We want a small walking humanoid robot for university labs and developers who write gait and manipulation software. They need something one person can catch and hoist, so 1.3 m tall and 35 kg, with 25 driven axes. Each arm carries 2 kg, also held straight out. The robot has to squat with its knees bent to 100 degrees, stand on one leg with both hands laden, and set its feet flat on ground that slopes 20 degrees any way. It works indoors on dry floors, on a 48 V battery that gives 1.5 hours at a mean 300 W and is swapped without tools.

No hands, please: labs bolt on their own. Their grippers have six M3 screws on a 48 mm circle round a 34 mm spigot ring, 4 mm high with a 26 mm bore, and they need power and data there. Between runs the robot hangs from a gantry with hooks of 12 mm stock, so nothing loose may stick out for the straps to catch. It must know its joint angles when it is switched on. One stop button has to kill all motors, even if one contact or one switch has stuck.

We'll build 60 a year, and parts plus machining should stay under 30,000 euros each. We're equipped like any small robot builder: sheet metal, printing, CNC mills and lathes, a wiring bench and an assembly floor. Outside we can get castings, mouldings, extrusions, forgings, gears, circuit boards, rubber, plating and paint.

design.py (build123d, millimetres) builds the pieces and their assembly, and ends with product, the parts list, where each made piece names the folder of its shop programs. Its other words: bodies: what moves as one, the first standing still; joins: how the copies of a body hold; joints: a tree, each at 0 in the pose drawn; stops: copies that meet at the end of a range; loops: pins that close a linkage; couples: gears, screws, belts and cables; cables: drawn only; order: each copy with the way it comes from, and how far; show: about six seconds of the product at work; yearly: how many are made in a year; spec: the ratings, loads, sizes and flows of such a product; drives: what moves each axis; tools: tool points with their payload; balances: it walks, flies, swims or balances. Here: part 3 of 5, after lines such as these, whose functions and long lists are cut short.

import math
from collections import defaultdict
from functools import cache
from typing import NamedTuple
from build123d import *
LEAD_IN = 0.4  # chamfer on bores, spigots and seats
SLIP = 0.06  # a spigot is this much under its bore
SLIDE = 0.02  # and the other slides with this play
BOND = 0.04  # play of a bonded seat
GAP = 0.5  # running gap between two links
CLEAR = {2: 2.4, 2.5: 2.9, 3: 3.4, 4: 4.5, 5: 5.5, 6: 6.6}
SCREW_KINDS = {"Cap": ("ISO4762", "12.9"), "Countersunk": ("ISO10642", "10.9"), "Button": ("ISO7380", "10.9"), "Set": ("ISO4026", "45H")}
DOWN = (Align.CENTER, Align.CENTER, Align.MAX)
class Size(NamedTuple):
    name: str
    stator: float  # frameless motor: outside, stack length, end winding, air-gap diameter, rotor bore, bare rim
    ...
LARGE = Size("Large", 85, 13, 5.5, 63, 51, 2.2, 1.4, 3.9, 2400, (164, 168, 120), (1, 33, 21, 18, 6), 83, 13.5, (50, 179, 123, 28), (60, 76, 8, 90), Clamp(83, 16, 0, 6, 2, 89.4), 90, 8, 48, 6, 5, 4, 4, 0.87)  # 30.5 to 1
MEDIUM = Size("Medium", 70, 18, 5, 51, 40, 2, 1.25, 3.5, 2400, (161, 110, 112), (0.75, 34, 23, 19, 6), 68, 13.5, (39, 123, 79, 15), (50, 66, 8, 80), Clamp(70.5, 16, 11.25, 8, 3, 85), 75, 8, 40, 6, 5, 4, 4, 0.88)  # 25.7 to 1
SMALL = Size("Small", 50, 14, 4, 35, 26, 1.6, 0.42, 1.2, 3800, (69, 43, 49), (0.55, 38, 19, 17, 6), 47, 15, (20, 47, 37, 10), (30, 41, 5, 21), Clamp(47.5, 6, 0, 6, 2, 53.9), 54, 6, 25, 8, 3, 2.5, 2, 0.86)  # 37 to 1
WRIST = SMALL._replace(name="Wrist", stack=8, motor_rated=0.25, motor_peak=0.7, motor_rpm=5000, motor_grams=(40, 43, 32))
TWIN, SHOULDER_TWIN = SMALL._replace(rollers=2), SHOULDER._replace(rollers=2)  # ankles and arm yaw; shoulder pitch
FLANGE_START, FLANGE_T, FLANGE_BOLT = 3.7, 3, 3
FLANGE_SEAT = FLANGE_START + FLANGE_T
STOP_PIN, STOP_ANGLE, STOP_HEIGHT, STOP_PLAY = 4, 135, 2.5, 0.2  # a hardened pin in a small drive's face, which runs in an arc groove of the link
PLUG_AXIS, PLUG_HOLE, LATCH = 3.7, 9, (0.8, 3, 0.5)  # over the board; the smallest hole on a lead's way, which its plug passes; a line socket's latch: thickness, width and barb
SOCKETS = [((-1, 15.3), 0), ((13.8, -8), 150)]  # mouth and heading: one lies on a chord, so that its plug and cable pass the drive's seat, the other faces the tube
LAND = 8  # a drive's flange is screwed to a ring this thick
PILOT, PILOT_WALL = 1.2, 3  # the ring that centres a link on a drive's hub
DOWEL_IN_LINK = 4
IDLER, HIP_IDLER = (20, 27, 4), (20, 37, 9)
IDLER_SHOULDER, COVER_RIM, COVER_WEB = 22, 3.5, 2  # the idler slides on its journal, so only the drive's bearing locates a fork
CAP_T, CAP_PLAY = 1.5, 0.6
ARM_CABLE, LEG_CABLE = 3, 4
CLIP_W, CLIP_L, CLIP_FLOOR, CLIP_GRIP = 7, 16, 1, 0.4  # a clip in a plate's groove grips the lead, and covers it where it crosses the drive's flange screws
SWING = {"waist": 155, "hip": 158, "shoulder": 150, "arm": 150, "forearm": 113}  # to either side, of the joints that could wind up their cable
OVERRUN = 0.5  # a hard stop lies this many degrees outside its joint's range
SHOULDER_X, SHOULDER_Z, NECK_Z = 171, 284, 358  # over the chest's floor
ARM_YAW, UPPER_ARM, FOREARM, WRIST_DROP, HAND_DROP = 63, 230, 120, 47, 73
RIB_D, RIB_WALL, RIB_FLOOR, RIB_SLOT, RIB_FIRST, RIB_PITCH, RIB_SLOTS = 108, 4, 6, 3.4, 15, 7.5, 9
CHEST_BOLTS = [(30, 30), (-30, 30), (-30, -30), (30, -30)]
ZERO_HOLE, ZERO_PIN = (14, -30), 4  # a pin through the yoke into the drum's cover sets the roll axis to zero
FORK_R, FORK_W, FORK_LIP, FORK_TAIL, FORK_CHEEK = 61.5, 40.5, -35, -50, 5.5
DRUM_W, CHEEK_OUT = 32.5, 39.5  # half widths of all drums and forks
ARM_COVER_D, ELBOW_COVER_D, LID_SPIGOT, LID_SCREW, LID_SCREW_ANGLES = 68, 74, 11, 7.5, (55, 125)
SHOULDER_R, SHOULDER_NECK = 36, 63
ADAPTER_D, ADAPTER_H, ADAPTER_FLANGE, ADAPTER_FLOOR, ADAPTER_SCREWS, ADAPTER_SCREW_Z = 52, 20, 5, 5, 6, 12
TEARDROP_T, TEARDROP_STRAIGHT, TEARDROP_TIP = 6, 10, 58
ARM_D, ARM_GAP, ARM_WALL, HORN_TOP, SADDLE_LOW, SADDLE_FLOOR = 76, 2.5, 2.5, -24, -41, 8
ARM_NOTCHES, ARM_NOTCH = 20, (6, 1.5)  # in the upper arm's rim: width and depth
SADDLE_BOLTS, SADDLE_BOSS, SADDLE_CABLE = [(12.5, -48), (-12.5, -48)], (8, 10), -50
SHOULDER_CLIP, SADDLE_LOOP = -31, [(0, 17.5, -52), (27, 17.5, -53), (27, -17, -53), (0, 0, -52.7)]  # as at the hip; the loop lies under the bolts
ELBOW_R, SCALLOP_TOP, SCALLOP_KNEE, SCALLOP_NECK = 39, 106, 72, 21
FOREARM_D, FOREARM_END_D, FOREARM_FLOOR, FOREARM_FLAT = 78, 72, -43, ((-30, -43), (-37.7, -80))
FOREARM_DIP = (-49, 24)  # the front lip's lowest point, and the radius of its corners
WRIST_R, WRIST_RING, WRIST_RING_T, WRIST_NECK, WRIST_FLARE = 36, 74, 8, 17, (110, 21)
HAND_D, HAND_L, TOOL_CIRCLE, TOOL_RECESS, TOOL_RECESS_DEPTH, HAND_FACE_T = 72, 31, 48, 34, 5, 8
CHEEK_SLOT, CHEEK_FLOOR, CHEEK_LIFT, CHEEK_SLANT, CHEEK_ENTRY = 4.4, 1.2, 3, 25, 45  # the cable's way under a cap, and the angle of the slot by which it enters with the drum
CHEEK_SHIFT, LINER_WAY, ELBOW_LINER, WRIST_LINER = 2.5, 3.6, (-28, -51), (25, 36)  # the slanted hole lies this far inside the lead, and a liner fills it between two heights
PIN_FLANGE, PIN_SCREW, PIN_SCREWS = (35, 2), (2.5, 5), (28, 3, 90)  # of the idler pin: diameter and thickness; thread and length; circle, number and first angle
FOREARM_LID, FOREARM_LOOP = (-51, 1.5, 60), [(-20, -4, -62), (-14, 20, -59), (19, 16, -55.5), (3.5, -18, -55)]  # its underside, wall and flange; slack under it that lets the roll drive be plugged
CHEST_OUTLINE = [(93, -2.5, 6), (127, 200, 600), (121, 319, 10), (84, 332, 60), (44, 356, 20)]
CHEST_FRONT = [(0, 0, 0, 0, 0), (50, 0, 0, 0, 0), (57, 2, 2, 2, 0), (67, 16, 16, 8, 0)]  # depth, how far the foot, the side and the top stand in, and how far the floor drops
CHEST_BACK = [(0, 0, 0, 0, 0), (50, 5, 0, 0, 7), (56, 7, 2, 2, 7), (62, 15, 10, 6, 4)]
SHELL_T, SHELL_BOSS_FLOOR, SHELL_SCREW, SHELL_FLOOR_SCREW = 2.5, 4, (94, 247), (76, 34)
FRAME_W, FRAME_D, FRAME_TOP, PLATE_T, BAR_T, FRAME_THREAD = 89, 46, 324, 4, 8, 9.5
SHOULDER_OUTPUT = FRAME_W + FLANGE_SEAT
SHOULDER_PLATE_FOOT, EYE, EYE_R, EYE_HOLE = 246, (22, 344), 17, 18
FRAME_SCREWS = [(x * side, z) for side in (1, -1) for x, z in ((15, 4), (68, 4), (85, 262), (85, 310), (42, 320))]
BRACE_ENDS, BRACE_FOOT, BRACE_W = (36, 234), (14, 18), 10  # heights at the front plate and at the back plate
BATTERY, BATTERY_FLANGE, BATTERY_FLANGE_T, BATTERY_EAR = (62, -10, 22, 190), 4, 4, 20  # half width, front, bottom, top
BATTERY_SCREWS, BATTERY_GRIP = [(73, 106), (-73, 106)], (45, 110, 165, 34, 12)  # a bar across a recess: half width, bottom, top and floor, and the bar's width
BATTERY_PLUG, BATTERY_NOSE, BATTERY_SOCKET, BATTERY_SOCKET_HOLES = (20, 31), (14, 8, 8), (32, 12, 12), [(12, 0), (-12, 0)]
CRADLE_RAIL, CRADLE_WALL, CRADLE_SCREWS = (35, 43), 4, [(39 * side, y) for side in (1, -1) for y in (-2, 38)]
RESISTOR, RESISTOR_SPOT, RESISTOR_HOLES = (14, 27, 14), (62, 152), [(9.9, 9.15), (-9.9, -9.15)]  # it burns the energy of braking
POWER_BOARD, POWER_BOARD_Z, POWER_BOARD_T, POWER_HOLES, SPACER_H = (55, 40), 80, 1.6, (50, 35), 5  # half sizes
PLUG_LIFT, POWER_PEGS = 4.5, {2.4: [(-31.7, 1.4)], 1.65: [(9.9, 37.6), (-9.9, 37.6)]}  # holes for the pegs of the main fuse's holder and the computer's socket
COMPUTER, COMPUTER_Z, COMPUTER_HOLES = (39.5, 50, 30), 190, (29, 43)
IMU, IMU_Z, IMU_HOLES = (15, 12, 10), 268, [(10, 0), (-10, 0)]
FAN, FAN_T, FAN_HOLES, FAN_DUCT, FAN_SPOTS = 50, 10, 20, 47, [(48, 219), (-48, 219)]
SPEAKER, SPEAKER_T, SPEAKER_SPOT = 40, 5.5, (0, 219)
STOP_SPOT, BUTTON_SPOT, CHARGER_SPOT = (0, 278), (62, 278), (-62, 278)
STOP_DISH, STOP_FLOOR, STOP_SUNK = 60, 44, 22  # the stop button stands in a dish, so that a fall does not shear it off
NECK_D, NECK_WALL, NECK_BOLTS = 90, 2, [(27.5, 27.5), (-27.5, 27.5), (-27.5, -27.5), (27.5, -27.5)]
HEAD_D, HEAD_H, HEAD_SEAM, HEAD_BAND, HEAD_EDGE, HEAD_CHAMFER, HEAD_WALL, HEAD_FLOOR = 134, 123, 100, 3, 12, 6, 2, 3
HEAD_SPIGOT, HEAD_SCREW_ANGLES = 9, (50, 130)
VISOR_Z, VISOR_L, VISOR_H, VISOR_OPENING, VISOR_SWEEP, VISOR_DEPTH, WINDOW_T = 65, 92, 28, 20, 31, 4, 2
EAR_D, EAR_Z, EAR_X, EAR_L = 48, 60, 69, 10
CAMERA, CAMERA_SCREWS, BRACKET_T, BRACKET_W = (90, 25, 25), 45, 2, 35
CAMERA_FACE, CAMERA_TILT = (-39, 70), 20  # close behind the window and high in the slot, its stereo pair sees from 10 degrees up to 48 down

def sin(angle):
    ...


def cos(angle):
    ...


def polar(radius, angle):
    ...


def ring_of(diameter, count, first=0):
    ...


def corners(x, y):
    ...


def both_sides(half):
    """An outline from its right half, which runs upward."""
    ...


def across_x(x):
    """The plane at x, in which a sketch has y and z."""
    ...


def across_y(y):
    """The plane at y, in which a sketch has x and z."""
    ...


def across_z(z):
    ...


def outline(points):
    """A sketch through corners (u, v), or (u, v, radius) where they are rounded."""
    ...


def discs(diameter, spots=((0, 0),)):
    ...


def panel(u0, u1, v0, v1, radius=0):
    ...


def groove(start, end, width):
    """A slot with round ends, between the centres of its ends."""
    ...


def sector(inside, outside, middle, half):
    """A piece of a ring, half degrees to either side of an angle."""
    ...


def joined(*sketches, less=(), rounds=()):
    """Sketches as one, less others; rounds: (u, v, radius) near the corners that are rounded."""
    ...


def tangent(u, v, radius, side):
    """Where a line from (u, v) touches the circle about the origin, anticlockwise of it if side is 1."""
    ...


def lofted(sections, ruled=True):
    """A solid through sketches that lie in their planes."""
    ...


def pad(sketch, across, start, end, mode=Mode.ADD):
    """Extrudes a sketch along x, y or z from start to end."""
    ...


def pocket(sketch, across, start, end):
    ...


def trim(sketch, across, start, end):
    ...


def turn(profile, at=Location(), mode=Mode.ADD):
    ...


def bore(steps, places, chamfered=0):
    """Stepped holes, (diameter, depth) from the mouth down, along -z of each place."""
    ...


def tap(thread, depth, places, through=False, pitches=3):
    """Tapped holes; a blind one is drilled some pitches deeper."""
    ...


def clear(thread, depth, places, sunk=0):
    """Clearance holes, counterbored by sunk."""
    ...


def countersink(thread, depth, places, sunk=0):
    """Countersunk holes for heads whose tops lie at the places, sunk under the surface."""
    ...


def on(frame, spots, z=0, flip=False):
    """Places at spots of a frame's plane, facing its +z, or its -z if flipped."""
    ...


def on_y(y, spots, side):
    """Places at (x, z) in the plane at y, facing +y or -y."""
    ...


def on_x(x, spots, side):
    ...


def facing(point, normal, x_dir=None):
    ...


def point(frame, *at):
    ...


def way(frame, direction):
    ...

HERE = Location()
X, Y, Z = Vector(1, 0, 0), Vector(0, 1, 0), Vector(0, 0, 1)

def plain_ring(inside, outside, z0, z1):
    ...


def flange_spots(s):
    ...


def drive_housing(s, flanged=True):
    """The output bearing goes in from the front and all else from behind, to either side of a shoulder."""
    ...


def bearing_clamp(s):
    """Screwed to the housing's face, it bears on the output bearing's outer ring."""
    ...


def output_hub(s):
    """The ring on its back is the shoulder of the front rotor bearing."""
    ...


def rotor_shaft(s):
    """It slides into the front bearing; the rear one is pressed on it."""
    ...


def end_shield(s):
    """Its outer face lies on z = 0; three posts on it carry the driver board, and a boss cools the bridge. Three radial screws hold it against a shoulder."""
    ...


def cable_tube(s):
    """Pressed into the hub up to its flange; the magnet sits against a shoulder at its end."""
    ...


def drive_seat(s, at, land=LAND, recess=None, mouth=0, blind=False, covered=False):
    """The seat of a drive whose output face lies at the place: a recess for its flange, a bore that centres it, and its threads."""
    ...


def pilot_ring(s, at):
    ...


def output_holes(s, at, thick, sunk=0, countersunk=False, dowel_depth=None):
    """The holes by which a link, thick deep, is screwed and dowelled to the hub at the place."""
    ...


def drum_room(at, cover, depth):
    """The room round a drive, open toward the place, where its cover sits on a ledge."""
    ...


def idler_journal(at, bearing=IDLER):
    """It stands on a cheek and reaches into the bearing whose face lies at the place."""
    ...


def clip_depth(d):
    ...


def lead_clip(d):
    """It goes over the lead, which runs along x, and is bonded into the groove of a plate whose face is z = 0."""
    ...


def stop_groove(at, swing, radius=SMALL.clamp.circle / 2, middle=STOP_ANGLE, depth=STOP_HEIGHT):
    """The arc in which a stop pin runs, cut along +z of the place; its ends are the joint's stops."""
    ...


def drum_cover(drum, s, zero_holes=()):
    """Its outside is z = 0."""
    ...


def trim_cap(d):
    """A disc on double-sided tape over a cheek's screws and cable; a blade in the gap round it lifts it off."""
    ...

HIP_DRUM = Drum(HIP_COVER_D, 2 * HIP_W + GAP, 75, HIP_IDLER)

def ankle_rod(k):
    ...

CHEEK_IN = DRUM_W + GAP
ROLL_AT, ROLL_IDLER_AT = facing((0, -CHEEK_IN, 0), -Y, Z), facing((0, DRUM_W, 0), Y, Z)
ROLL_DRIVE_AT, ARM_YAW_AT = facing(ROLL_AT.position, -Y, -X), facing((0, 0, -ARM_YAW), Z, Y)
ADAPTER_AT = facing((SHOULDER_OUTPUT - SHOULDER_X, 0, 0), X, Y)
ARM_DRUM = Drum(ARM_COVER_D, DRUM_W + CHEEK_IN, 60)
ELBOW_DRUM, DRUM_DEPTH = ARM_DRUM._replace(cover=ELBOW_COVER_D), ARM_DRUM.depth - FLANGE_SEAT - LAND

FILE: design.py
def adapter_screw_places(d):
    return [facing((*polar(d / 2, angle), ADAPTER_SCREW_Z), (*polar(1, angle), 0), Z) for angle in range(0, 360, 360 // ADAPTER_SCREWS)]


def make_shoulder_adapter():
    """The pitch drive's output face is z = 0; the shoulder housing's neck slides over it."""
    with BuildPart() as adapter:
        turn([(14, 0), (SHOULDER_NECK, 0), (SHOULDER_NECK, ADAPTER_FLANGE), (ADAPTER_D - SLIP, ADAPTER_FLANGE), (ADAPTER_D - SLIP, ADAPTER_H, 0.6), (ADAPTER_D - 13, ADAPTER_H), (ADAPTER_D - 13, ADAPTER_FLOOR), (14, ADAPTER_FLOOR)])
        pilot_ring(SMALL, HERE)
        output_holes(SMALL, HERE, ADAPTER_FLOOR)
        stop_groove(Rot(0, 0, -90), SWING["shoulder"])
        tap(4, 7, adapter_screw_places(ADAPTER_D), through=True)
    return adapter.part


def make_shoulder_housing():
    start = SHOULDER_OUTPUT - SHOULDER_X
    flare = -SHOULDER_R - 2 - start
    with BuildPart() as housing:
        pad(joined(discs(2 * SHOULDER_R), panel(start + ADAPTER_FLANGE, 0, -DRUM_W, DRUM_W), rounds=[(-15, side * DRUM_W, 10) for side in (1, -1)]), across_y, -DRUM_W, DRUM_W)
        turn([(0, 0), (SHOULDER_NECK, 0), (SHOULDER_NECK, flare, -5), (SHOULDER_NECK + 50, flare + 25), (SHOULDER_NECK + 50, 120), (0, 120)], ADAPTER_AT, Mode.INTERSECT)
        drive_seat(SMALL, ROLL_DRIVE_AT, covered=True)
        drum_room(ROLL_IDLER_AT, ARM_COVER_D, DRUM_DEPTH)
        bore([(ADAPTER_D, flare - ADAPTER_FLANGE - 1)], on(ADAPTER_AT, [(0, 0)], ADAPTER_FLANGE, flip=True), chamfered=LEAD_IN)
        pocket(discs(38, [(6, 0)]), across_x, start, -25)
        countersink(4, 7, [ADAPTER_AT * place for place in adapter_screw_places(SHOULDER_NECK)])
    return housing.part


def teardrop(play=0):
    r = SHOULDER_R + play
    with BuildSketch() as tip:
        with Locations((0, -TEARDROP_STRAIGHT)):
            Ellipse(r, TEARDROP_TIP - TEARDROP_STRAIGHT + play)
    return joined(joined(tip.sketch, less=[panel(-50, 50, -TEARDROP_STRAIGHT, 50)]), panel(-r, r, -TEARDROP_STRAIGHT, 0), joined(discs(2 * r), less=[panel(-50, 50, -50, 0)]))


def saddle_blank():
    with BuildPart() as blank:
        turn([(14, -ARM_YAW), (ARM_D, -ARM_YAW, 0.5), (ARM_D, HORN_TOP), (14, HORN_TOP)])
        pilot_ring(SMALL, ARM_YAW_AT)
    return blank.part


def make_shoulder_saddle():
    """Between the teardrop plates; its horn is on the outside."""
    floor, (boss, depth) = SADDLE_FLOOR - ARM_YAW, SADDLE_BOSS
    with BuildPart() as saddle:
        add(saddle_blank())
        pocket(joined(discs(2 * (SHOULDER_R + GAP)), outline([(-45, SADDLE_LOW), (-14, SADDLE_LOW, 10), (3, -35), (0, 0), (-45, 0)])), across_y, -40, 40)
        pocket(panel(-31, 31, -21, 21, 13), across_z, HORN_TOP, floor)
        for side in (1, -1):
            pocket(panel(-3, 3, floor - 0.3, -25, 2.1), across_y, side * CHEEK_IN, side * 19)
            pocket(teardrop(0.2), across_y, side * CHEEK_IN, side * 40)
            bore([(boss, depth + 0.3), (CLEAR[4], CHEEK_IN)], on_y(side * CHEEK_IN, SADDLE_BOLTS, side))
        output_holes(SMALL, ARM_YAW_AT, SADDLE_FLOOR, sunk=3.3)
        stop_groove(facing(ARM_YAW_AT.position, Z, -X), SWING["arm"])
    return saddle.part


def teardrop_plate(side):
    boss, depth = SADDLE_BOSS
    with BuildPart() as plate:
        pad(teardrop(), across_y, side * CHEEK_IN, side * (CHEEK_IN + TEARDROP_T))
        pad(discs(boss - SLIP, SADDLE_BOLTS), across_y, side * CHEEK_IN, side * (CHEEK_IN - depth))
    return plate.part


def make_shoulder_front_plate():
    with BuildPart() as plate:
        add(teardrop_plate(-1))
        pilot_ring(SMALL, ROLL_AT)
        output_holes(SMALL, ROLL_AT, TEARDROP_T, countersunk=True, dowel_depth=DOWEL_IN_LINK + 0.3)
        pocket(joined(groove((0, 1), (0, -48), CHEEK_SLOT), groove((0, SHOULDER_CLIP + CLIP_L / 2), (0, SHOULDER_CLIP - CLIP_L / 2), CLIP_W)), across_y, PILOT - CHEEK_IN, -CHEEK_IN - clip_depth(ARM_CABLE))
        tap(4, 9, on_y(SADDLE_BOSS[1] - CHEEK_IN, SADDLE_BOLTS, 1))
    return plate.part


def make_shoulder_back_plate():
    with BuildPart() as plate:
        add(teardrop_plate(1))
        idler_journal(ROLL_IDLER_AT)
        clear(4, TEARDROP_T + SADDLE_BOSS[1], on_y(CHEEK_IN + TEARDROP_T, SADDLE_BOLTS, 1), sunk=4.3)
    return plate.part


# ================================================================ upper arm, forearm and wrist; the origin lies on the elbow's or the wrist's axis
BEND_AT, BEND_IDLER_AT = facing((CHEEK_IN, 0, 0), X, Z), facing((-DRUM_W, 0, 0), -X, Z)
HANGING_AT = facing(BEND_AT.position, X, -Z)
UPPER_YAW_AT = facing((0, 0, UPPER_ARM - ARM_YAW), Z, -X)
FOREARM_ROLL_AT, WRIST_ROLL_AT = facing((0, 0, -FOREARM), -Z, X) * Rot(0, 0, 60), facing((0, 0, WRIST_DROP), -Z, -X)
TOOL_AT, LID_AT = facing((0, -HAND_L, -HAND_DROP), -Y, X), facing((0, HAND_L, -HAND_DROP), Y, X)


def upper_arm_blank():
    top, inside, swell = UPPER_ARM - ARM_YAW, ARM_D - 2 * ARM_WALL, 103
    land, end = top - FLANGE_SEAT - LAND, SCALLOP_TOP - 3
    with BuildPart() as blank:
        turn([(0, top - ARM_GAP), (ARM_D, top - ARM_GAP, 0.5), (ARM_D, ELBOW_R + 1, -10), (swell, ELBOW_R - 15), (swell, -ELBOW_R - 1), (0, -ELBOW_R - 1)])
        turn([(0, land), (inside, land), (inside, end), (SMALL.body, end), (SMALL.body, 86), (38, 66), (38, 28), (0, 28)], mode=Mode.SUBTRACT)
        drive_seat(SMALL, UPPER_YAW_AT)
    return blank.part


def make_upper_arm():
    side_view = joined(discs(2 * ELBOW_R), outline(both_sides([(SCALLOP_NECK, 20), (SCALLOP_NECK, SCALLOP_KNEE, 60), (42, SCALLOP_TOP), (42, UPPER_ARM)])), rounds=[(side * SCALLOP_NECK, 33, 15) for side in (1, -1)])
    with BuildPart() as arm:
        add(upper_arm_blank())
        trim(side_view, across_x, -CHEEK_OUT, CHEEK_OUT)
        for side in (1, -1):
            pocket(discs(2 * ELBOW_R + 6), across_x, side * DRUM_W, side * 50)
        drive_seat(SMALL, BEND_AT, covered=True)
        drum_room(BEND_IDLER_AT, ELBOW_COVER_D, DRUM_DEPTH)
        with Locations((0, 0, UPPER_ARM - ARM_YAW - ARM_GAP)), PolarLocations(ARM_D / 2 - 2, ARM_NOTCHES):
            Box(8, *ARM_NOTCH, align=DOWN, mode=Mode.SUBTRACT)
    return arm.part


def cheek_cable(radius, way):
    """Where the cable leaves a cheek's slot, and its heading: down the link if way is -1."""
    return Vector(CHEEK_IN + CHEEK_LIFT, 0, way * (radius - 0.5)), Vector(-sin(CHEEK_SLANT), 0, way * cos(CHEEK_SLANT))


def cheek_hole(radius, way, length):
    """The slanted hole from the slot into the link, through which the lead's plug goes: its place and depth."""
    start, heading = cheek_cable(radius, way)
    return facing(start - 20 * heading, -heading, (cos(CHEEK_SLANT), 0, way * sin(CHEEK_SLANT))) * Pos(-CHEEK_SHIFT, 0), length + 20


def cheek_liner(radius, way, heights):
    """Open toward the outside, it is slid along the lead into the slanted hole, where it carries the slot's floor on past the drum."""
    (start, heading), (place, depth) = cheek_cable(radius, way), cheek_hole(radius, way, FOREARM_HOLE)
    with BuildPart() as liner:
        extrude(place * joined(discs(PLUG_HOLE - 0.2), less=[groove((CHEEK_SHIFT, 0), (PLUG_HOLE, 0), LINER_WAY)]), amount=depth, dir=heading)
        trim(panel(0, CHEEK_OUT - CAP_T - 0.1, -PLUG_HOLE, PLUG_HOLE), across_z, *heights)
        pocket(groove((start.X, 0), (CHEEK_OUT + 5, 0), LINER_WAY), across_z, 0, start.Z + way * 0.4)
        pocket(fork_gap() if way < 0 else panel(-CHEEK_IN, CHEEK_IN, 0, WRIST_DROP), across_y, -PLUG_HOLE, PLUG_HOLE)
        pocket(discs(WRIST.body), across_z, *heights)
    return liner.part


def make_elbow_liner():
    return cheek_liner(ELBOW_R, -1, ELBOW_LINER)


def make_wrist_liner():
    return cheek_liner(WRIST_R, 1, WRIST_LINER)


def pin_screw_places():
    """On the idler pin's flange, from the face of its bearing."""
    return on(HERE, ring_of(*PIN_SCREWS), CHEEK_OUT - CAP_T - DRUM_W)


def cheek_entry(way):
    """The direction, rearward and away from the link, in which a fork lets its drum in and out."""
    return Vector(0, sin(CHEEK_ENTRY), -way * cos(CHEEK_ENTRY))


def fork_cheeks(radius, way, hole_length):
    """The output's screws, dowels and cable slot in the +x cheek, the idler pin's seat in the other, and the recesses of their caps."""
    floor, (place, depth) = CHEEK_OUT - CAP_T, cheek_hole(radius, way, hole_length)
    for side in (1, -1):
        pocket(discs(2 * radius - 3), across_x, side * CHEEK_OUT, side * floor)
    output_holes(SMALL, BEND_AT if way < 0 else HANGING_AT, floor - CHEEK_IN, countersunk=True)
    pocket(groove((0, -way), (0, way * (radius - 12)), CHEEK_SLOT), across_x, CHEEK_IN + CHEEK_FLOOR, floor)
    pocket(groove((0, -way), (0, 5 * way), CHEEK_SLOT), across_x, CHEEK_IN, floor)
    pocket(groove((0, 0), tuple(radius * cheek_entry(way))[1:], ARM_CABLE + 0.3), across_x, CHEEK_IN, CHEEK_OUT)
    bore([(PLUG_HOLE, depth)], [place])
    bore([(PIN_FLANGE[0] + 0.4, PIN_FLANGE[1]), (IDLER_SHOULDER, floor - CHEEK_IN)], on_x(-floor, [(0, 0)], -1))
    tap(PIN_SCREW[0], floor - CHEEK_IN, [BEND_IDLER_AT * spot for spot in pin_screw_places()], through=True)


FOREARM_HOLE, WRIST_HOLE, HAND_HOLE = 28, 17, (facing((-26, SOCKETS[0][0][1], -22), (-1, 0, 1), Y), PLUG_HOLE, 38)


def fork_gap():
    return outline(both_sides([(CHEEK_IN, FOREARM_FLOOR, 5.5), (CHEEK_IN, 50)]))


def forearm_blank():
    land = FLANGE_SEAT + LAND - FOREARM
    with BuildPart() as blank:
        turn([(0, GAP - FOREARM), (FOREARM_END_D, GAP - FOREARM, 0.5), (FOREARM_D, -30), (0, -30)])
        turn([(0, land), (66, land), (66, -68), (WRIST.body, -68), (WRIST.body, -40), (0, -40)], mode=Mode.SUBTRACT)
        drive_seat(WRIST, FOREARM_ROLL_AT)
    return blank.part


def make_forearm():
    (y0, z0), (y1, z1) = FOREARM_FLAT
    with BuildPart() as arm:
        add(forearm_blank())
        pad(discs(2 * ELBOW_R), across_x, -CHEEK_OUT, CHEEK_OUT)
        pocket(fork_gap(), across_y, -50, 50)
        pocket(outline([(2 * y1 - y0, 2 * z1 - z0), (2 * y0 - y1, 2 * z0 - z1), (-50, 2 * z0 - z1), (-50, 2 * z1 - z0)]), across_x, -CHEEK_IN + 1, CHEEK_IN - 1)
        pocket(outline(both_sides([(CHEEK_IN - 1, *FOREARM_DIP), (CHEEK_IN - 1, 0)])), across_y, -50, -15)
        fork_cheeks(ELBOW_R, -1, FOREARM_HOLE)
    return arm.part


def make_forearm_lid():
    """It shuts the forearm's bore over the roll drive; its flange lies on the fork's floor, behind the drum."""
    (under, wall, flange), outside = FOREARM_LID, WRIST.body - 0.3
    with BuildPart() as lid:
        pad(discs(outside), across_z, under, under + wall)
        pad(sector(outside - 2 * wall, outside, 90, 55), across_z, under, FOREARM_FLOOR)
        pad(sector(outside - 2 * wall, flange, 90, 55), across_z, FOREARM_FLOOR, FOREARM_FLOOR + wall)
    return lid.part


def make_wrist_fork():
    under = WRIST_DROP - WRIST_RING_T
    neck = (WRIST_NECK, under - 1)
    cheek = joined(discs(2 * WRIST_R), outline(both_sides([tangent(*neck, WRIST_R, -1), (*neck, 6), (WRIST_NECK, WRIST_DROP)])))
    with BuildPart() as fork:
        pad(discs(WRIST_RING), across_z, under, WRIST_DROP)
        for side in (1, -1):
            pad(cheek, across_x, side * CHEEK_IN, side * CHEEK_OUT)
        turn([(0, WRIST_DROP), (WRIST_RING, WRIST_DROP), (WRIST_RING, under + 1, -4.5), WRIST_FLARE, (WRIST_FLARE[0], -WRIST_R - 1), (0, -WRIST_R - 1)], mode=Mode.INTERSECT)
        pilot_ring(WRIST, WRIST_ROLL_AT)
        output_holes(WRIST, WRIST_ROLL_AT, WRIST_RING_T, sunk=3.3)
        pocket(groove((-1, 0), (24, 0), CHEEK_SLOT), across_z, WRIST_DROP + PILOT, WRIST_DROP - 4)
        pocket(groove((22, 0), (CHEEK_IN - 1.5, 0), CHEEK_SLOT), across_z, WRIST_DROP, under)
        stop_groove(Pos(0, 0, FOREARM + WRIST_DROP) * FOREARM_ROLL_AT, SWING["forearm"])
        fork_cheeks(WRIST_R, 1, WRIST_HOLE)
    return fork.part


def make_idler_pin():
    """It slides by hand into the cheek and into the bearing, whose face is z = 0, and is screwed down by its flange; its thread takes a handle."""
    (flange, thick), end, pilot = PIN_FLANGE, CHEEK_OUT - CAP_T - DRUM_W, IDLER_SHOULDER - SLIDE
    with BuildPart() as pin:
        turn([(0, end), (flange, end), (flange, end - thick), (pilot, end - thick), (pilot, GAP, 0.3), (IDLER[0] - SLIDE, GAP), (IDLER[0] - SLIDE, -IDLER[2], LEAD_IN), (0, -IDLER[2])])
        tap(6, end + IDLER[2], [Pos(0, 0, end)], through=True)
        countersink(PIN_SCREW[0], thick, pin_screw_places())
    return pin.part


def lid_screw_places(d):
    """On the barrel's underside, in the lid's coordinates."""
    return [facing((*polar(d / 2, angle), -LID_SCREW), (*polar(1, angle), 0), Z) for angle in LID_SCREW_ANGLES]


def make_wrist_body():
    """The wrist drive's drum, and under it the barrel with the tool flange."""
    side_view = joined(discs(2 * WRIST_R), panel(-HAND_L, HAND_L, -HAND_DROP - HAND_D, 0), rounds=[(side * HAND_L, -18, 5.5) for side in (1, -1)])
    front_view = joined(discs(HAND_D, [(0, -HAND_DROP)]), panel(-DRUM_W, DRUM_W, -HAND_DROP, 50), rounds=[(side * DRUM_W, 15 - HAND_DROP, 20) for side in (1, -1)])
    with BuildPart() as body:
        pad(side_view, across_x, -40, 40)
        trim(front_view, across_y, -40, 40)
        drive_seat(WRIST, HANGING_AT, covered=True)
        drum_room(BEND_IDLER_AT, ARM_COVER_D, DRUM_DEPTH)
        drum_room(LID_AT, ARM_COVER_D, 2 * HAND_L - HAND_FACE_T)
        countersink(3, 4, [LID_AT * place for place in lid_screw_places(HAND_D)])
        bore([(TOOL_RECESS, TOOL_RECESS_DEPTH), (20.2, HAND_FACE_T)], [TOOL_AT], chamfered=0.6)  # tool flange: H7 pilot, 6 x M3
        tap(3, HAND_FACE_T, on(TOOL_AT, ring_of(TOOL_CIRCLE, 6)), through=True)
        bore([HAND_HOLE[1:]], HAND_HOLE[:1])
    return body.part


def make_wrist_lid():
    """Over the tool socket's nut and leads; its outside is z = 0."""
    rim, spigot = ARM_COVER_D - 0.3, ARM_COVER_D - 2 - SLIP
    with BuildPart() as lid:
        turn([(0, 0), (rim, 0), (rim, -COVER_RIM), (spigot, -COVER_RIM), (spigot, -LID_SPIGOT, LEAD_IN), (ARM_COVER_D - 9, -LID_SPIGOT), (ARM_COVER_D - 9, -COVER_WEB), (0, -COVER_WEB)])
        tap(3, 4, lid_screw_places(ARM_COVER_D - 2), through=True)
    return lid.part


# ================================================================ chest; the origin lies in the middle of its floor
POWER_AT = facing((0, SPACER_H - FRAME_D, POWER_BOARD_Z), Y, -X)
COMPUTER_AT, IMU_AT, RESISTOR_AT = on_y(-FRAME_D, [(0, COMPUTER_Z), (0, IMU_Z), RESISTOR_SPOT], 1)
BATTERY_SOCKET_AT = on_y(BATTERY[1] - 0.3 - CRADLE_WALL, [BATTERY_PLUG], 1)[0]
BACK_Y = CHEST_BACK[-1][0]


def shoulder_pitch_place(side, x_dir=-Z):
    return facing((side * SHOULDER_OUTPUT, 0, SHOULDER_Z), side * X, x_dir)


def frame_screw_places(y, low, high):
    """The threads in the edges of a cross plate, for the screws between two heights."""
    return [place for side in (1, -1) for place in on_y(side * y, [spot for spot in FRAME_SCREWS if low < spot[1] < high], side)]


def base_plate_outline():
    windows = [panel(side * 44, side * 68, -30, 30, 6) for side in (1, -1)]
    return joined(panel(-84, 84, -FRAME_D, FRAME_D), less=[discs(66), *windows])


def make_chest_base():
    with BuildPart() as plate:
        pad(base_plate_outline(), across_z, 0, BAR_T)
        tap(4, FRAME_THREAD, frame_screw_places(FRAME_D, 0, BAR_T))
        clear(5, BAR_T, on(HERE, CHEST_BOLTS, BAR_T))
        tap(3, BAR_T, on(HERE, corners(*SHELL_FLOOR_SCREW) + CRADLE_SCREWS, BAR_T), through=True)
    return plate.part


def top_plate_outline():
    return joined(panel(-50, 50, -FRAME_D, FRAME_D), less=[discs(64)])


def make_chest_top():
    with BuildPart() as plate:
        pad(top_plate_outline(), across_z, FRAME_TOP - BAR_T, FRAME_TOP)
        tap(4, FRAME_THREAD, frame_screw_places(FRAME_D, FRAME_TOP - BAR_T, FRAME_TOP))
        tap(4, BAR_T, on(HERE, NECK_BOLTS, FRAME_TOP), through=True)
    return plate.part


def shoulder_plate_screws():
    return [place for side in (1, -1) for place in on_y(side * FRAME_D, [(0, z) for x, z in FRAME_SCREWS if x > FRAME_W - BAR_T], side)]


def make_shoulder_plate():
    """It carries a shoulder pitch drive on either face; its eye takes the gantry's hook."""
    top = FRAME_TOP - 4
    shape = joined(panel(-FRAME_D, FRAME_D, SHOULDER_PLATE_FOOT, top), panel(EYE[0] - EYE_R, EYE[0] + EYE_R, top - 5, EYE[1]), discs(2 * EYE_R, [EYE]), less=[discs(EYE_HOLE, [EYE])], rounds=[(EYE[0] + side * EYE_R, top, 4.5) for side in (1, -1)])
    with BuildPart() as plate:
        pad(shape, across_x, -BAR_T / 2, BAR_T / 2)
        turn([(0, -BAR_T / 2), (SMALL.body + 0.8, -BAR_T / 2), (SMALL.body, 0.4 - BAR_T / 2), (SMALL.body, BAR_T / 2 - 0.4), (SMALL.body + 0.8, BAR_T / 2), (0, BAR_T / 2)], at := facing((0, 0, SHOULDER_Z), X, Z), Mode.SUBTRACT)
        tap(FLANGE_BOLT, BAR_T, on(at, flange_spots(SMALL), BAR_T / 2), through=True)
        tap(4, FRAME_THREAD, shoulder_plate_screws())
    return plate.part


def brace_spots(front):
    return [(side * (FRAME_W - BAR_T / 2), BRACE_ENDS[not front]) for side in (1, -1)]


def brace_outline():
    (low, high), (deep, tall) = BRACE_ENDS, BRACE_FOOT
    feet = [panel(side * (FRAME_D - deep), side * FRAME_D, z - tall / 2, z + tall / 2, 1) for side, z in ((-1, low), (1, high))]
    return joined(*feet, groove((deep / 2 - FRAME_D, low), (FRAME_D - deep / 2, high), BRACE_W))


def brace_screw_places():
    return [facing((side * FRAME_D, z, BAR_T / 2), side * X, Y) for side, z in zip((-1, 1), BRACE_ENDS)]


def make_chest_brace():
    """A diagonal between the front and the back plate, which keeps the frame from racking."""
    with BuildPart() as brace:
        pad(brace_outline(), across_z, 0, BAR_T)
        tap(4, FRAME_THREAD, brace_screw_places())
    return brace.part


def frame_plate_outline(*windows):
    x, z = SHELL_SCREW
    edge = outline(both_sides([(FRAME_W - 5, 0), (FRAME_W, 30), (FRAME_W, z - 16, 5), (x + 5, z - 6, 3), (x + 5, z + 6, 3), (FRAME_W, z + 16, 5), (FRAME_W, FRAME_TOP - 6), (FRAME_W - 12, FRAME_TOP)]))
    return joined(edge, less=windows)


def board_spots_on(frame, spots):
    return [(p.X, p.Z) for p in ((frame * Pos(*spot)).position for spot in spots)]


def front_plate_outline():
    sides = [panel(side * x0, side * x1, z0, z1, 6) for side in (1, -1) for x0, x1, z0, z1 in ((57, 79, 18, 122), (37, 79, RESISTOR_SPOT[1] + 18 if side > 0 else 130, 240), (20, 76, 250, 310))]
    return frame_plate_outline(panel(-42, 42, 18, 122, 6), panel(-22, 22, 130, 250, 6), *sides, discs(CLEAR[3], board_spots_on(COMPUTER_AT, corners(*COMPUTER_HOLES)) + board_spots_on(IMU_AT, IMU_HOLES)))


def back_plate_outline():
    half, _, foot, top = BATTERY
    sides = [panel(side * 48, side * 76, 252, 310, 6) for side in (1, -1)]
    return frame_plate_outline(panel(-half - 0.5, half + 0.5, foot - 0.5, top + 0.5, 3), discs(FAN_DUCT, FAN_SPOTS), panel(-40, 40, 246, 310, 6), panel(-16, 16, 200, 238, 6), *sides)


def frame_plate_threads(front):
    """(thread, spots) of the tapped holes in a frame plate."""
    fans = [(x + u, z + v) for x, z in FAN_SPOTS for u, v in corners(FAN_HOLES, FAN_HOLES)]
    own = [(3, board_spots_on(POWER_AT, corners(*POWER_HOLES)) + board_spots_on(RESISTOR_AT, RESISTOR_HOLES))] if front else [(3, fans), (4, BATTERY_SCREWS)]
    return [(2.5, [SHELL_SCREW, (-SHELL_SCREW[0], SHELL_SCREW[1])]), *own]


def frame_plate(front):
    with BuildPart() as plate:
        pad(front_plate_outline() if front else back_plate_outline(), across_z, 0, PLATE_T)
        clear(4, PLATE_T, on(HERE, FRAME_SCREWS + brace_spots(front), PLATE_T))
        for thread, spots in frame_plate_threads(front):
            tap(thread, PLATE_T, on(HERE, spots, PLATE_T), through=True)
    return plate.part


def chest_body(rows, side, wall):
    sections = []
    for k, (depth, foot_in, side_in, top_in, drop) in enumerate(rows):
        insets = [(foot_in + wall, drop - wall), (side_in + wall, 0), (side_in + wall, top_in + wall), (side_in / 2 + wall / 2, top_in + wall), (side_in / 3 + wall / 3, top_in + wall)]
        half = [(x - dx, z - dz, r) for (x, z, r), (dx, dz) in zip(CHEST_OUTLINE, insets)]
        sections.append(across_y(side * (depth - wall * (0, 0, 0.4, 1)[k] + (0.1 if k == wall == 0 else 0))) * outline(both_sides(half)))
    return lofted(sections)


def chest_shell(rows, side):
    depth, seat, spots = rows[-1][0], FRAME_D + PLATE_T, [SHELL_SCREW, (-SHELL_SCREW[0], SHELL_SCREW[1])]
    floor_spots = [spot for spot in corners(*SHELL_FLOOR_SCREW) if spot[1] * side > 0]
    with BuildPart() as shell:
        add(chest_body(rows, side, 0))
        add(chest_body(rows, side, SHELL_T), mode=Mode.SUBTRACT)
        pad(discs(9, spots), across_y, side * seat, side * (depth - 1))
        clear(2.5, depth - seat, on_y(side * depth, spots, side), sunk=depth - seat - SHELL_BOSS_FLOOR)
        pocket(discs(RIB_D + 2), across_z, -15, 5)
        pocket(discs(NECK_D + 1.5), across_z, FRAME_TOP, NECK_Z + 5)
        pocket(discs(SHOULDER_NECK + 3, [(0, SHOULDER_Z)]), across_x, -130, 130)
        if drop := rows[1][-1] * SHELL_FLOOR_SCREW[1] / rows[1][0]:
            pad(discs(10, floor_spots), across_z, 0, -drop - 1)
            pocket(discs(7, floor_spots), across_z, -SHELL_T, -15)
        countersink(3, SHELL_T, on(HERE, floor_spots, -SHELL_T, flip=True))
    return shell.part


def make_chest_front_shell():
    return chest_shell(CHEST_FRONT, -1)


def battery_face(play=0, ear=BATTERY_EAR):
    half, _, foot, top = BATTERY
    half += BATTERY_FLANGE + play
    return joined(panel(-half, half, foot - play, top + play, 4 + play), discs(ear + 2 * play, BATTERY_SCREWS))


def make_chest_back_shell():
    """The battery comes out through its opening, which has finger room round both thumb screws."""
    inner, dish = BACK_Y - SHELL_T, on_y(BACK_Y, [STOP_SPOT], 1)[0]
    grille = [groove((x - half, z + step), (x + half, z + step), 3) for x, z in FAN_SPOTS for step in range(-20, 21, 5) for half in [math.sqrt(23**2 - step**2) - 1]]
    sound = [(SPEAKER_SPOT[0] + u, SPEAKER_SPOT[1] + v) for u, v in [(0, 0), *ring_of(12, 6), *ring_of(24, 12)]]
    with BuildPart() as shell:
        add(chest_shell(CHEST_BACK, 1))
        pad(joined(discs(SPEAKER + 3.5, [SPEAKER_SPOT]), less=[discs(SPEAKER + 0.4, [SPEAKER_SPOT])]), across_y, inner, inner - 3)
        turn([(0, -1), (STOP_DISH + 2 * SHELL_T - 1, -1), (STOP_FLOOR + 2 * SHELL_T - 1, -STOP_SUNK - SHELL_T), (0, -STOP_SUNK - SHELL_T)], dish)
        turn([(0, 0), (STOP_DISH, 0), (STOP_FLOOR, -STOP_SUNK), (16.4, -STOP_SUNK), (16.4, -STOP_SUNK - SHELL_T), (0, -STOP_SUNK - SHELL_T)], dish, Mode.SUBTRACT)
        pad(battery_face(2.5, BATTERY_EAR + 8), across_y, inner + 0.5, FRAME_D + PLATE_T + 0.3)
        pocket(battery_face(0.7, BATTERY_EAR + 8), across_y, FRAME_D, BACK_Y)
        pocket(joined(*grille, discs(2.5, sound), discs(16.4, [BUTTON_SPOT]), discs(20.4, [CHARGER_SPOT])), across_y, inner, BACK_Y)
        for side in (1, -1):
            pocket(panel(side * (FRAME_W - BAR_T - 0.5), side * (FRAME_W + 0.5), -1, EYE[0] + EYE_R + 1), across_z, FRAME_TOP - 5, NECK_Z)
    return shell.part


def make_power_board():
    with BuildPart() as board:
        pad(panel(-POWER_BOARD[0], POWER_BOARD[0], -POWER_BOARD[1], POWER_BOARD[1]), across_z, 0, POWER_BOARD_T)
        for d, spots in ({3.2: corners(*POWER_HOLES)} | POWER_PEGS).items():
            pocket(discs(d, spots), across_z, 0, POWER_BOARD_T)
    return board.part


def make_battery():
    """Held by its bar, it slides on the cradle into its socket; two thumb screws hold its flange. The fuses are reached through its empty bay."""
    (half, front, foot, top), (grip, low, high, floor, bar) = BATTERY, BATTERY_GRIP
    seat, (wide, tall, deep) = FRAME_D + PLATE_T, BATTERY_NOSE
    with BuildPart() as pack:
        pad(panel(-half, half, foot, top, 4), across_y, front, seat)
        pad(battery_face(), across_y, seat, seat + BATTERY_FLANGE_T)
        pocket(panel(-grip, grip, low, high, 8), across_y, floor, BACK_Y)
        pad(panel(seat + 2, BACK_Y - 1, (low + high - bar) / 2, (low + high + bar) / 2, 3), across_x, -grip - 8, grip + 8)
        pocket(Pos(*BATTERY_PLUG) * panel(-wide / 2 - 0.2, wide / 2 + 0.2, -tall / 2 - 0.2, tall / 2 + 0.2, 2), across_y, front, front + deep)
        clear(4, BATTERY_FLANGE_T, on_y(seat + BATTERY_FLANGE_T, BATTERY_SCREWS, 1))
    return pack.part


def make_battery_cradle():
    """Two rails under the whole depth of the battery, and a wall that carries its socket."""
    (inner, outer), (_, front, foot, _), (wide, tall, _) = CRADLE_RAIL, BATTERY, BATTERY_NOSE
    face = front - 0.3
    with BuildPart() as cradle:
        for side in (1, -1):
            pad(panel(side * inner, side * outer, BAR_T, foot), across_y, face - CRADLE_WALL, FRAME_D - 0.3)
        pad(panel(-outer, outer, foot - 3, BATTERY_PLUG[1] + 8, 2), across_y, face - CRADLE_WALL, face)
        pocket(Pos(*BATTERY_PLUG) * panel(-wide / 2 - 0.2, wide / 2 + 0.2, -tall / 2 - 0.2, tall / 2 + 0.2, 2), across_y, face - CRADLE_WALL, face)
        countersink(3, CRADLE_WALL, on(BATTERY_SOCKET_AT, BATTERY_SOCKET_HOLES, CRADLE_WALL))
        clear(3, foot - BAR_T, on(HERE, CRADLE_SCREWS, foot), sunk=foot - BAR_T - 3)
    return cradle.part


def make_battery_socket():
    """Its nose points along +z, with a lead-in that finds the battery's contacts."""
    (wide, tall, deep), (length, height, depth) = BATTERY_NOSE, BATTERY_SOCKET
    with BuildPart() as socket:
        pad(panel(-length / 2, length / 2, -height / 2, height / 2, 2), across_z, -depth, 0)
        pad(panel(-wide / 2, wide / 2, -tall / 2, tall / 2, 2), across_z, 0, CRADLE_WALL + deep)
        chamfer(socket.faces().sort_by(Axis.Z)[-1].edges(), 1)
        tap(3, 7, on(HERE, BATTERY_SOCKET_HOLES))
    return socket.part


def make_brake_resistor():
    wide, length, height = RESISTOR
    with BuildPart() as resistor:
        pad(panel(-wide / 2, wide / 2, 0, height, 1), across_y, -length / 2, length / 2)
        pad(joined(panel(-wide + 0.5, wide - 0.5, -length / 2, length / 2, 1), less=[discs(3.2, RESISTOR_HOLES)]), across_z, 0, 2)
    return resistor.part

def make_computer():
    x, y, height = COMPUTER
    with BuildPart() as unit:
        pad(discs(7, corners(*COMPUTER_HOLES)), across_z, 0, 4)
        pad(panel(-x, x, -y, y, 3), across_z, 4, height - 12)
        for k in range(-5, 6):  # heat sink
            pad(panel(6 * k - 0.8, 6 * k + 0.8, 8 - y, y - 8), across_z, height - 12, height)
        tap(3, 6, on(HERE, corners(*COMPUTER_HOLES), flip=True))
    return unit.part


def make_inertial_sensor():
    x, y, height = IMU
    with BuildPart() as unit:
        pad(panel(-x, x, -y, y, 2), across_z, 0, height)
        tap(3, 6, on(HERE, IMU_HOLES, flip=True))
    return unit.part


def make_fan():  # frame and impeller are one piece here
    with BuildPart() as fan:
        pad(joined(panel(-FAN / 2, FAN / 2, -FAN / 2, FAN / 2, 4), less=[discs(FAN_DUCT), discs(4.3, corners(FAN_HOLES, FAN_HOLES))]), across_z, 0, FAN_T)
        pad(joined(panel(-24, 24, -1, 1), panel(-1, 1, -24, 24)), across_z, 0, 1.2)
        pad(discs(24), across_z, 0, FAN_T - 0.5)
        with Locations((0, 0, 5.5)), PolarLocations(16.5, 7):
            Box(11, 9, 0.8, rotation=(40, 0, 0))
    return fan.part


def make_speaker():
    with BuildPart() as speaker:
        turn([(0, -1), (SPEAKER - 5, -1), (SPEAKER - 4, 0), (SPEAKER, 0), (SPEAKER, -2.5), (22, -3.5), (22, -SPEAKER_T), (0, -SPEAKER_T)])
    return speaker.part


def make_stop_button():  # both buttons are one piece with their plungers
    with BuildPart() as button:
        turn([(0, -28), (15, -28), (15, -10), (16, -10), (16, 0), (20, 0), (20, 5), (14, 5), (14, 13), (30, 13), (30, 27, -7), (0, 27)])
    return button.part


def make_power_button():
    with BuildPart() as button:
        turn([(0, -26), (14, -26), (14, -15), (16, -15), (16, 0), (18, 0), (18, 2, 0.8), (12, 2), (12, 2.3), (0, 2.3)])
    return button.part


def make_round_socket():
    with BuildPart() as socket:
        turn([(0, -16), (17, -16), (17, -11), (20, -11), (20, 0), (25, 0), (25, 2.5, 0.6), (20, 2.5), (20, 1.5), (0, 1.5)])
        bore([(1.6, 8)], on(HERE, [(0, 0), *ring_of(12, 7)], 1.5))
    return socket.part


def make_hex_nut(d, across_flats, thick):
    with BuildPart() as nut:
        with BuildSketch():
            RegularPolygon(across_flats / 2, 6, major_radius=False)
            Circle(d / 2, mode=Mode.SUBTRACT)
        extrude(amount=thick)
    return nut.part


# ================================================================ head; the origin lies in the middle of its underside
HEAD_BORE = HEAD_D - 2 * HEAD_WALL
WINDOW_R, WINDOW_SWEEP, WINDOW_H = HEAD_D / 2 - VISOR_DEPTH, VISOR_SWEEP + 13, VISOR_H - 2
CAMERA_VIEW = Vector(0, -cos(CAMERA_TILT), -sin(CAMERA_TILT))
CAMERA_AT = facing(Vector(0, *CAMERA_FACE) - CAMERA[2] * CAMERA_VIEW, CAMERA_VIEW, X)
CAMERA_SPOTS = [(CAMERA_SCREWS / 2, 0), (-CAMERA_SCREWS / 2, 0)]
BRACKET_TOP, BRACKET_END = 7, 35  # beyond the camera's screws; the foot's end
BRACKET_CORNER = CAMERA_AT.position.Y + (CAMERA_AT.position.Z - HEAD_FLOOR) * sin(CAMERA_TILT) / cos(CAMERA_TILT)


def head_screw_places(d):
    return [facing((*polar(d / 2, angle), HEAD_SEAM - HEAD_SPIGOT / 2 - 0.3), (*polar(1, angle), 0), Z) for angle in HEAD_SCREW_ANGLES]


def visor_outline(play):
    return groove(((VISOR_H - VISOR_L) / 2, VISOR_Z), ((VISOR_L - VISOR_H) / 2, VISOR_Z), VISOR_H - play)


def head_blank():
    spigot = NECK_D - 2 * NECK_WALL - 0.4
    with BuildPart() as blank:
        turn([(30, -2), (spigot, -2, LEAD_IN), (spigot, 0), (HEAD_D, 0, HEAD_CHAMFER), (HEAD_D, HEAD_SEAM, 0.3), (HEAD_BORE, HEAD_SEAM, 0.3), (HEAD_BORE, HEAD_FLOOR, HEAD_CHAMFER - 2), (30, HEAD_FLOOR)])
    return blank.part


def make_head_can():
    with BuildPart() as can:
        add(head_blank())
        pocket(visor_outline(0), across_y, -30, -HEAD_D)
        pocket(discs(EAR_D, [(0, EAR_Z)]), across_x, -HEAD_D, HEAD_D)
        clear(4, HEAD_FLOOR + 2, on(HERE, NECK_BOLTS, HEAD_FLOOR))
        countersink(3, 4, head_screw_places(HEAD_D))
    return can.part


def make_head_cap():
    inside, foot, band = HEAD_BORE - 7, HEAD_SEAM - HEAD_SPIGOT, HEAD_SEAM + HEAD_BAND
    with BuildPart() as cap:
        turn([(0, HEAD_H), (HEAD_D, HEAD_H, -HEAD_EDGE), (HEAD_D, band), (HEAD_D - 1, band), (HEAD_D - 1, HEAD_SEAM), (HEAD_BORE - SLIP, HEAD_SEAM), (HEAD_BORE - SLIP, foot, LEAD_IN), (inside, foot), (inside, HEAD_H - HEAD_WALL, -6), (0, HEAD_H - HEAD_WALL)])
        tap(3, 4, head_screw_places(HEAD_BORE), through=True)
    return cap.part


def make_visor_bezel():
    """Bonded into the can from inside; its opening is chamfered all round."""
    outer, mouth, throat = HEAD_D / 2, VISOR_H / 2 - 1, VISOR_OPENING / 2
    flare = (mouth - throat) / VISOR_DEPTH
    with BuildPart() as bezel:
        pad(visor_outline(0.4), across_y, -30, -HEAD_D)
        trim(joined(discs(HEAD_D), less=[discs(2 * WINDOW_R)]), across_z, 0, HEAD_H)
        with BuildPart(mode=Mode.PRIVATE) as flange:
            pad(visor_outline(-5), across_y, -30, -HEAD_D)
            trim(joined(discs(HEAD_BORE), less=[discs(2 * WINDOW_R)]), across_z, 0, HEAD_H)
        add(flange.part)
        section = [(WINDOW_R - 2, throat - 2 * flare), (outer + 1, mouth + flare)]
        with BuildSketch(Plane.XZ.rotated((0, 0, -90 - VISOR_SWEEP))):
            Polygon(*[(r, VISOR_Z - half) for r, half in section], *[(r, VISOR_Z + half) for r, half in section[::-1]], align=None)
        revolve(axis=Axis.Z, revolution_arc=2 * VISOR_SWEEP, mode=Mode.SUBTRACT)
        for side in (1, -1):
            turn([(0, section[0][0]), *((2 * half - 0.02, r) for r, half in section), (0, section[1][0])], facing((0, 0, VISOR_Z), (*polar(1, -90 + side * VISOR_SWEEP), 0), Z), Mode.SUBTRACT)
    return bezel.part


def make_visor_window():
    with BuildPart() as window:
        with BuildSketch(Plane.XZ.rotated((0, 0, -90 - WINDOW_SWEEP))):
            with Locations((WINDOW_R - WINDOW_T / 2, VISOR_Z)):
                Rectangle(WINDOW_T, WINDOW_H)
        revolve(axis=Axis.Z, revolution_arc=2 * WINDOW_SWEEP)
    return window.part


def make_ear_disc():
    with BuildPart() as ear:
        turn([(0, 0), (EAR_D - BOND, 0, 0.8), (EAR_D - BOND, -EAR_L, LEAD_IN), (EAR_D - 5, -EAR_L), (EAR_D - 5, -2), (0, -2)])
    return ear.part


def make_neck():
    return plain_ring(NECK_D - 2 * NECK_WALL, NECK_D, FRAME_TOP - NECK_Z, 0)


def make_camera_bracket():
    t, heel = BRACKET_T, BRACKET_CORNER + BRACKET_T * math.tan(math.radians(45 - CAMERA_TILT / 2))
    front, back = (tuple(point(CAMERA_AT, 0, BRACKET_TOP, depth))[1:] for depth in (0, -t))
    with BuildPart() as bracket:
        pad(outline([front, (BRACKET_CORNER, HEAD_FLOOR, 2 * t), (BRACKET_END, HEAD_FLOOR), (BRACKET_END, HEAD_FLOOR + t), (heel, HEAD_FLOOR + t, t), back]), across_x, -BRACKET_W, BRACKET_W)
        pocket(discs(CLEAR[4], NECK_BOLTS[:2]), across_z, 0, HEAD_FLOOR + t)
        clear(3, t, on(CAMERA_AT, CAMERA_SPOTS))
    return bracket.part


def make_stereo_camera():
    length, height, depth = CAMERA
    with BuildPart() as camera:
        pad(panel(-length / 2, length / 2, -height / 2, height / 2, 11), across_z, 0, depth)
        bore([(9, 1)], on(HERE, [(x, 0) for x in (-32, -17, 0, 33)], depth))
        tap(3, 5, on(HERE, CAMERA_SPOTS, flip=True))
    return camera.part


# ================================================================ pieces that come in several sizes
def make_large_drive_housing():
    return drive_housing(LARGE)


def make_large_rotor_shaft():
    return rotor_shaft(LARGE)


def make_large_cable_tube():
    return cable_tube(LARGE)


def make_large_output_hub():
    return output_hub(LARGE)


def make_large_end_shield():
    return end_shield(LARGE)


def make_medium_drive_housing():
    return drive_housing(MEDIUM)


def make_medium_rotor_shaft():
    return rotor_shaft(MEDIUM)


def make_medium_cable_tube():
    return cable_tube(MEDIUM)


def make_medium_output_hub():
    return output_hub(MEDIUM)


def make_medium_end_shield():
    return end_shield(MEDIUM)


def make_small_drive_housing():
    return drive_housing(SMALL)


def make_small_rotor_shaft():
    return rotor_shaft(SMALL)


def make_small_cable_tube():
    return cable_tube(SMALL)


def make_small_output_hub():
    return output_hub(SMALL)


def make_small_end_shield():
    return end_shield(SMALL)


def make_wrist_drive_housing():
    return drive_housing(WRIST)


def make_wrist_rotor_shaft():
    return rotor_shaft(WRIST)


def make_wrist_cable_tube():
    return cable_tube(WRIST)


def make_ankle_drive_housing():
    return drive_housing(TWIN, flanged=False)


def make_twin_drive_housing():
    return drive_housing(TWIN)


def make_twin_output_hub():
    return output_hub(TWIN)


def make_twin_cable_tube():
    return cable_tube(TWIN)


def make_large_bearing_clamp():
    return bearing_clamp(LARGE)


def make_medium_bearing_clamp():
    return bearing_clamp(MEDIUM)


def make_small_bearing_clamp():
    return bearing_clamp(SMALL)


def make_hip_drum_cover():
    return drum_cover(HIP_DRUM, MEDIUM, [(-ZERO_HOLE[0], side * ZERO_HOLE[1]) for side in (1, -1)])


def make_arm_drum_cover():
    return drum_cover(ARM_DRUM, SMALL)


def make_elbow_drum_cover():
    return drum_cover(ELBOW_DRUM, SMALL)


def make_leg_lead_clip():
    return lead_clip(LEG_CABLE)


def make_arm_lead_clip():
    return lead_clip(ARM_CABLE)


def make_knee_cap():
    return trim_cap(2 * FORK_R)


def make_elbow_cap():
    return trim_cap(2 * ELBOW_R - 3)


def make_wrist_cap():
    return trim_cap(2 * WRIST_R - 3)


def make_upper_ankle_rod():
    return ankle_rod(0)


def make_lower_ankle_rod():
    return ankle_rod(1)


def make_chest_front_plate():
    return frame_plate(True)


def make_chest_back_plate():
    return frame_plate(False)


# ================================================================ putting it together
PLACES, BODIES = defaultdict(list), defaultdict(list)
JOINS, JOINTS, STOPS, LOOPS, COUPLES, DRIVES, TOOLS, CABLES, STANDARD = [], [], [], [], [], [], [], [], {}


def xyz(vector):
    return [round(v, 4) for v in vector]


def put(piece, place, body):
    """Places a copy on a body and gives its name."""
    PLACES[piece].append(place)
    BODIES[body].append(f"{piece}-{len(PLACES[piece])}")
    return BODIES[body][-1]


def copies(piece, shape):
    return [place * shape for place in PLACES[piece]]


def join(how, first, *others):
    JOINS.extend([first, other, how] for other in others)


def step(names, frame, direction, travel):
    """A step of assembly: the copies come from a direction of the frame."""
    return {"put": [names] if isinstance(names, str) else names, "from": xyz(way(frame, direction)), "travel": travel}


def group(name, *steps):
    return {"group": name, "steps": list(steps)}


def screws(d, length, places, body, kind="Cap", travel=None):
    """Screws that go in along one direction, as a step of assembly."""
    piece, (standard, grade) = f"{kind} screw M{d}x{length}", SCREW_KINDS[kind]
    STANDARD[piece] = {"bought": f"{standard} M{d}x{length} {grade}", "finish": "zinc steel"}
    return step([put(piece, place, body) for place in places], places[0], Z, travel or length + 12)


def dowels(d, length, places, body, seats, sunk=0, travel=0):
    """Dowels put in along one direction, each down to sunk below its place, and set with retaining compound in their seats if they have any."""
    piece = f"Dowel {d}x{length}"
    STANDARD[piece] = {"bought": f"ISO2338 {d}x{length} h8", "material": "steel", "finish": "ground steel"}
    names = [put(piece, place * Pos(0, 0, -length - sunk), body) for place in places]
    for seat in seats:
        join("glue", seat, *names)
    return step(names, places[0], Z, travel or length + sunk + 8)


def hinge(name, parent, child, at, axis, limits=None):
    JOINTS.append({"name": name, "type": "hinge", "on": parent, "moves": child, "at": xyz(at), "axis": xyz(axis)} | ({"range": limits} if limits else {}))


def reach(low, high, posed=0):
    return [low - posed, high - posed]


def swing(name, posed=0):
    return reach(-SWING[name], SWING[name], posed)


def stops(joint, first, second, ends=(0, 1)):
    """Two copies that meet just outside a joint's range, at its lower and its upper end."""
    limits = next(known["range"] for known in JOINTS if known["name"] == joint)
    STOPS.extend({"joint": joint, "at": limits[end] + (2 * end - 1) * OVERRUN, "between": [first, second]} for end in ends)


def stop_pin(length, tip, holder, body):
    """A hardened pin that is pressed in until its tip lies at the place: its name, and the step."""
    pin = put(f"Stop pin {STOP_PIN}x{length}", tip * Pos(0, 0, -length), body)
    join("press", holder, pin)
    return pin, step(pin, tip, Z, length + 5)


class Drive(NamedTuple):
    size: Size
    frame: Location  # of its housing
    turned: Location  # of its hub
    fixed: str
    output: str
    hub: str
    motor: list
    pin: str  # its stop pin, if it has one
    sockets: list  # name and place
    built: dict
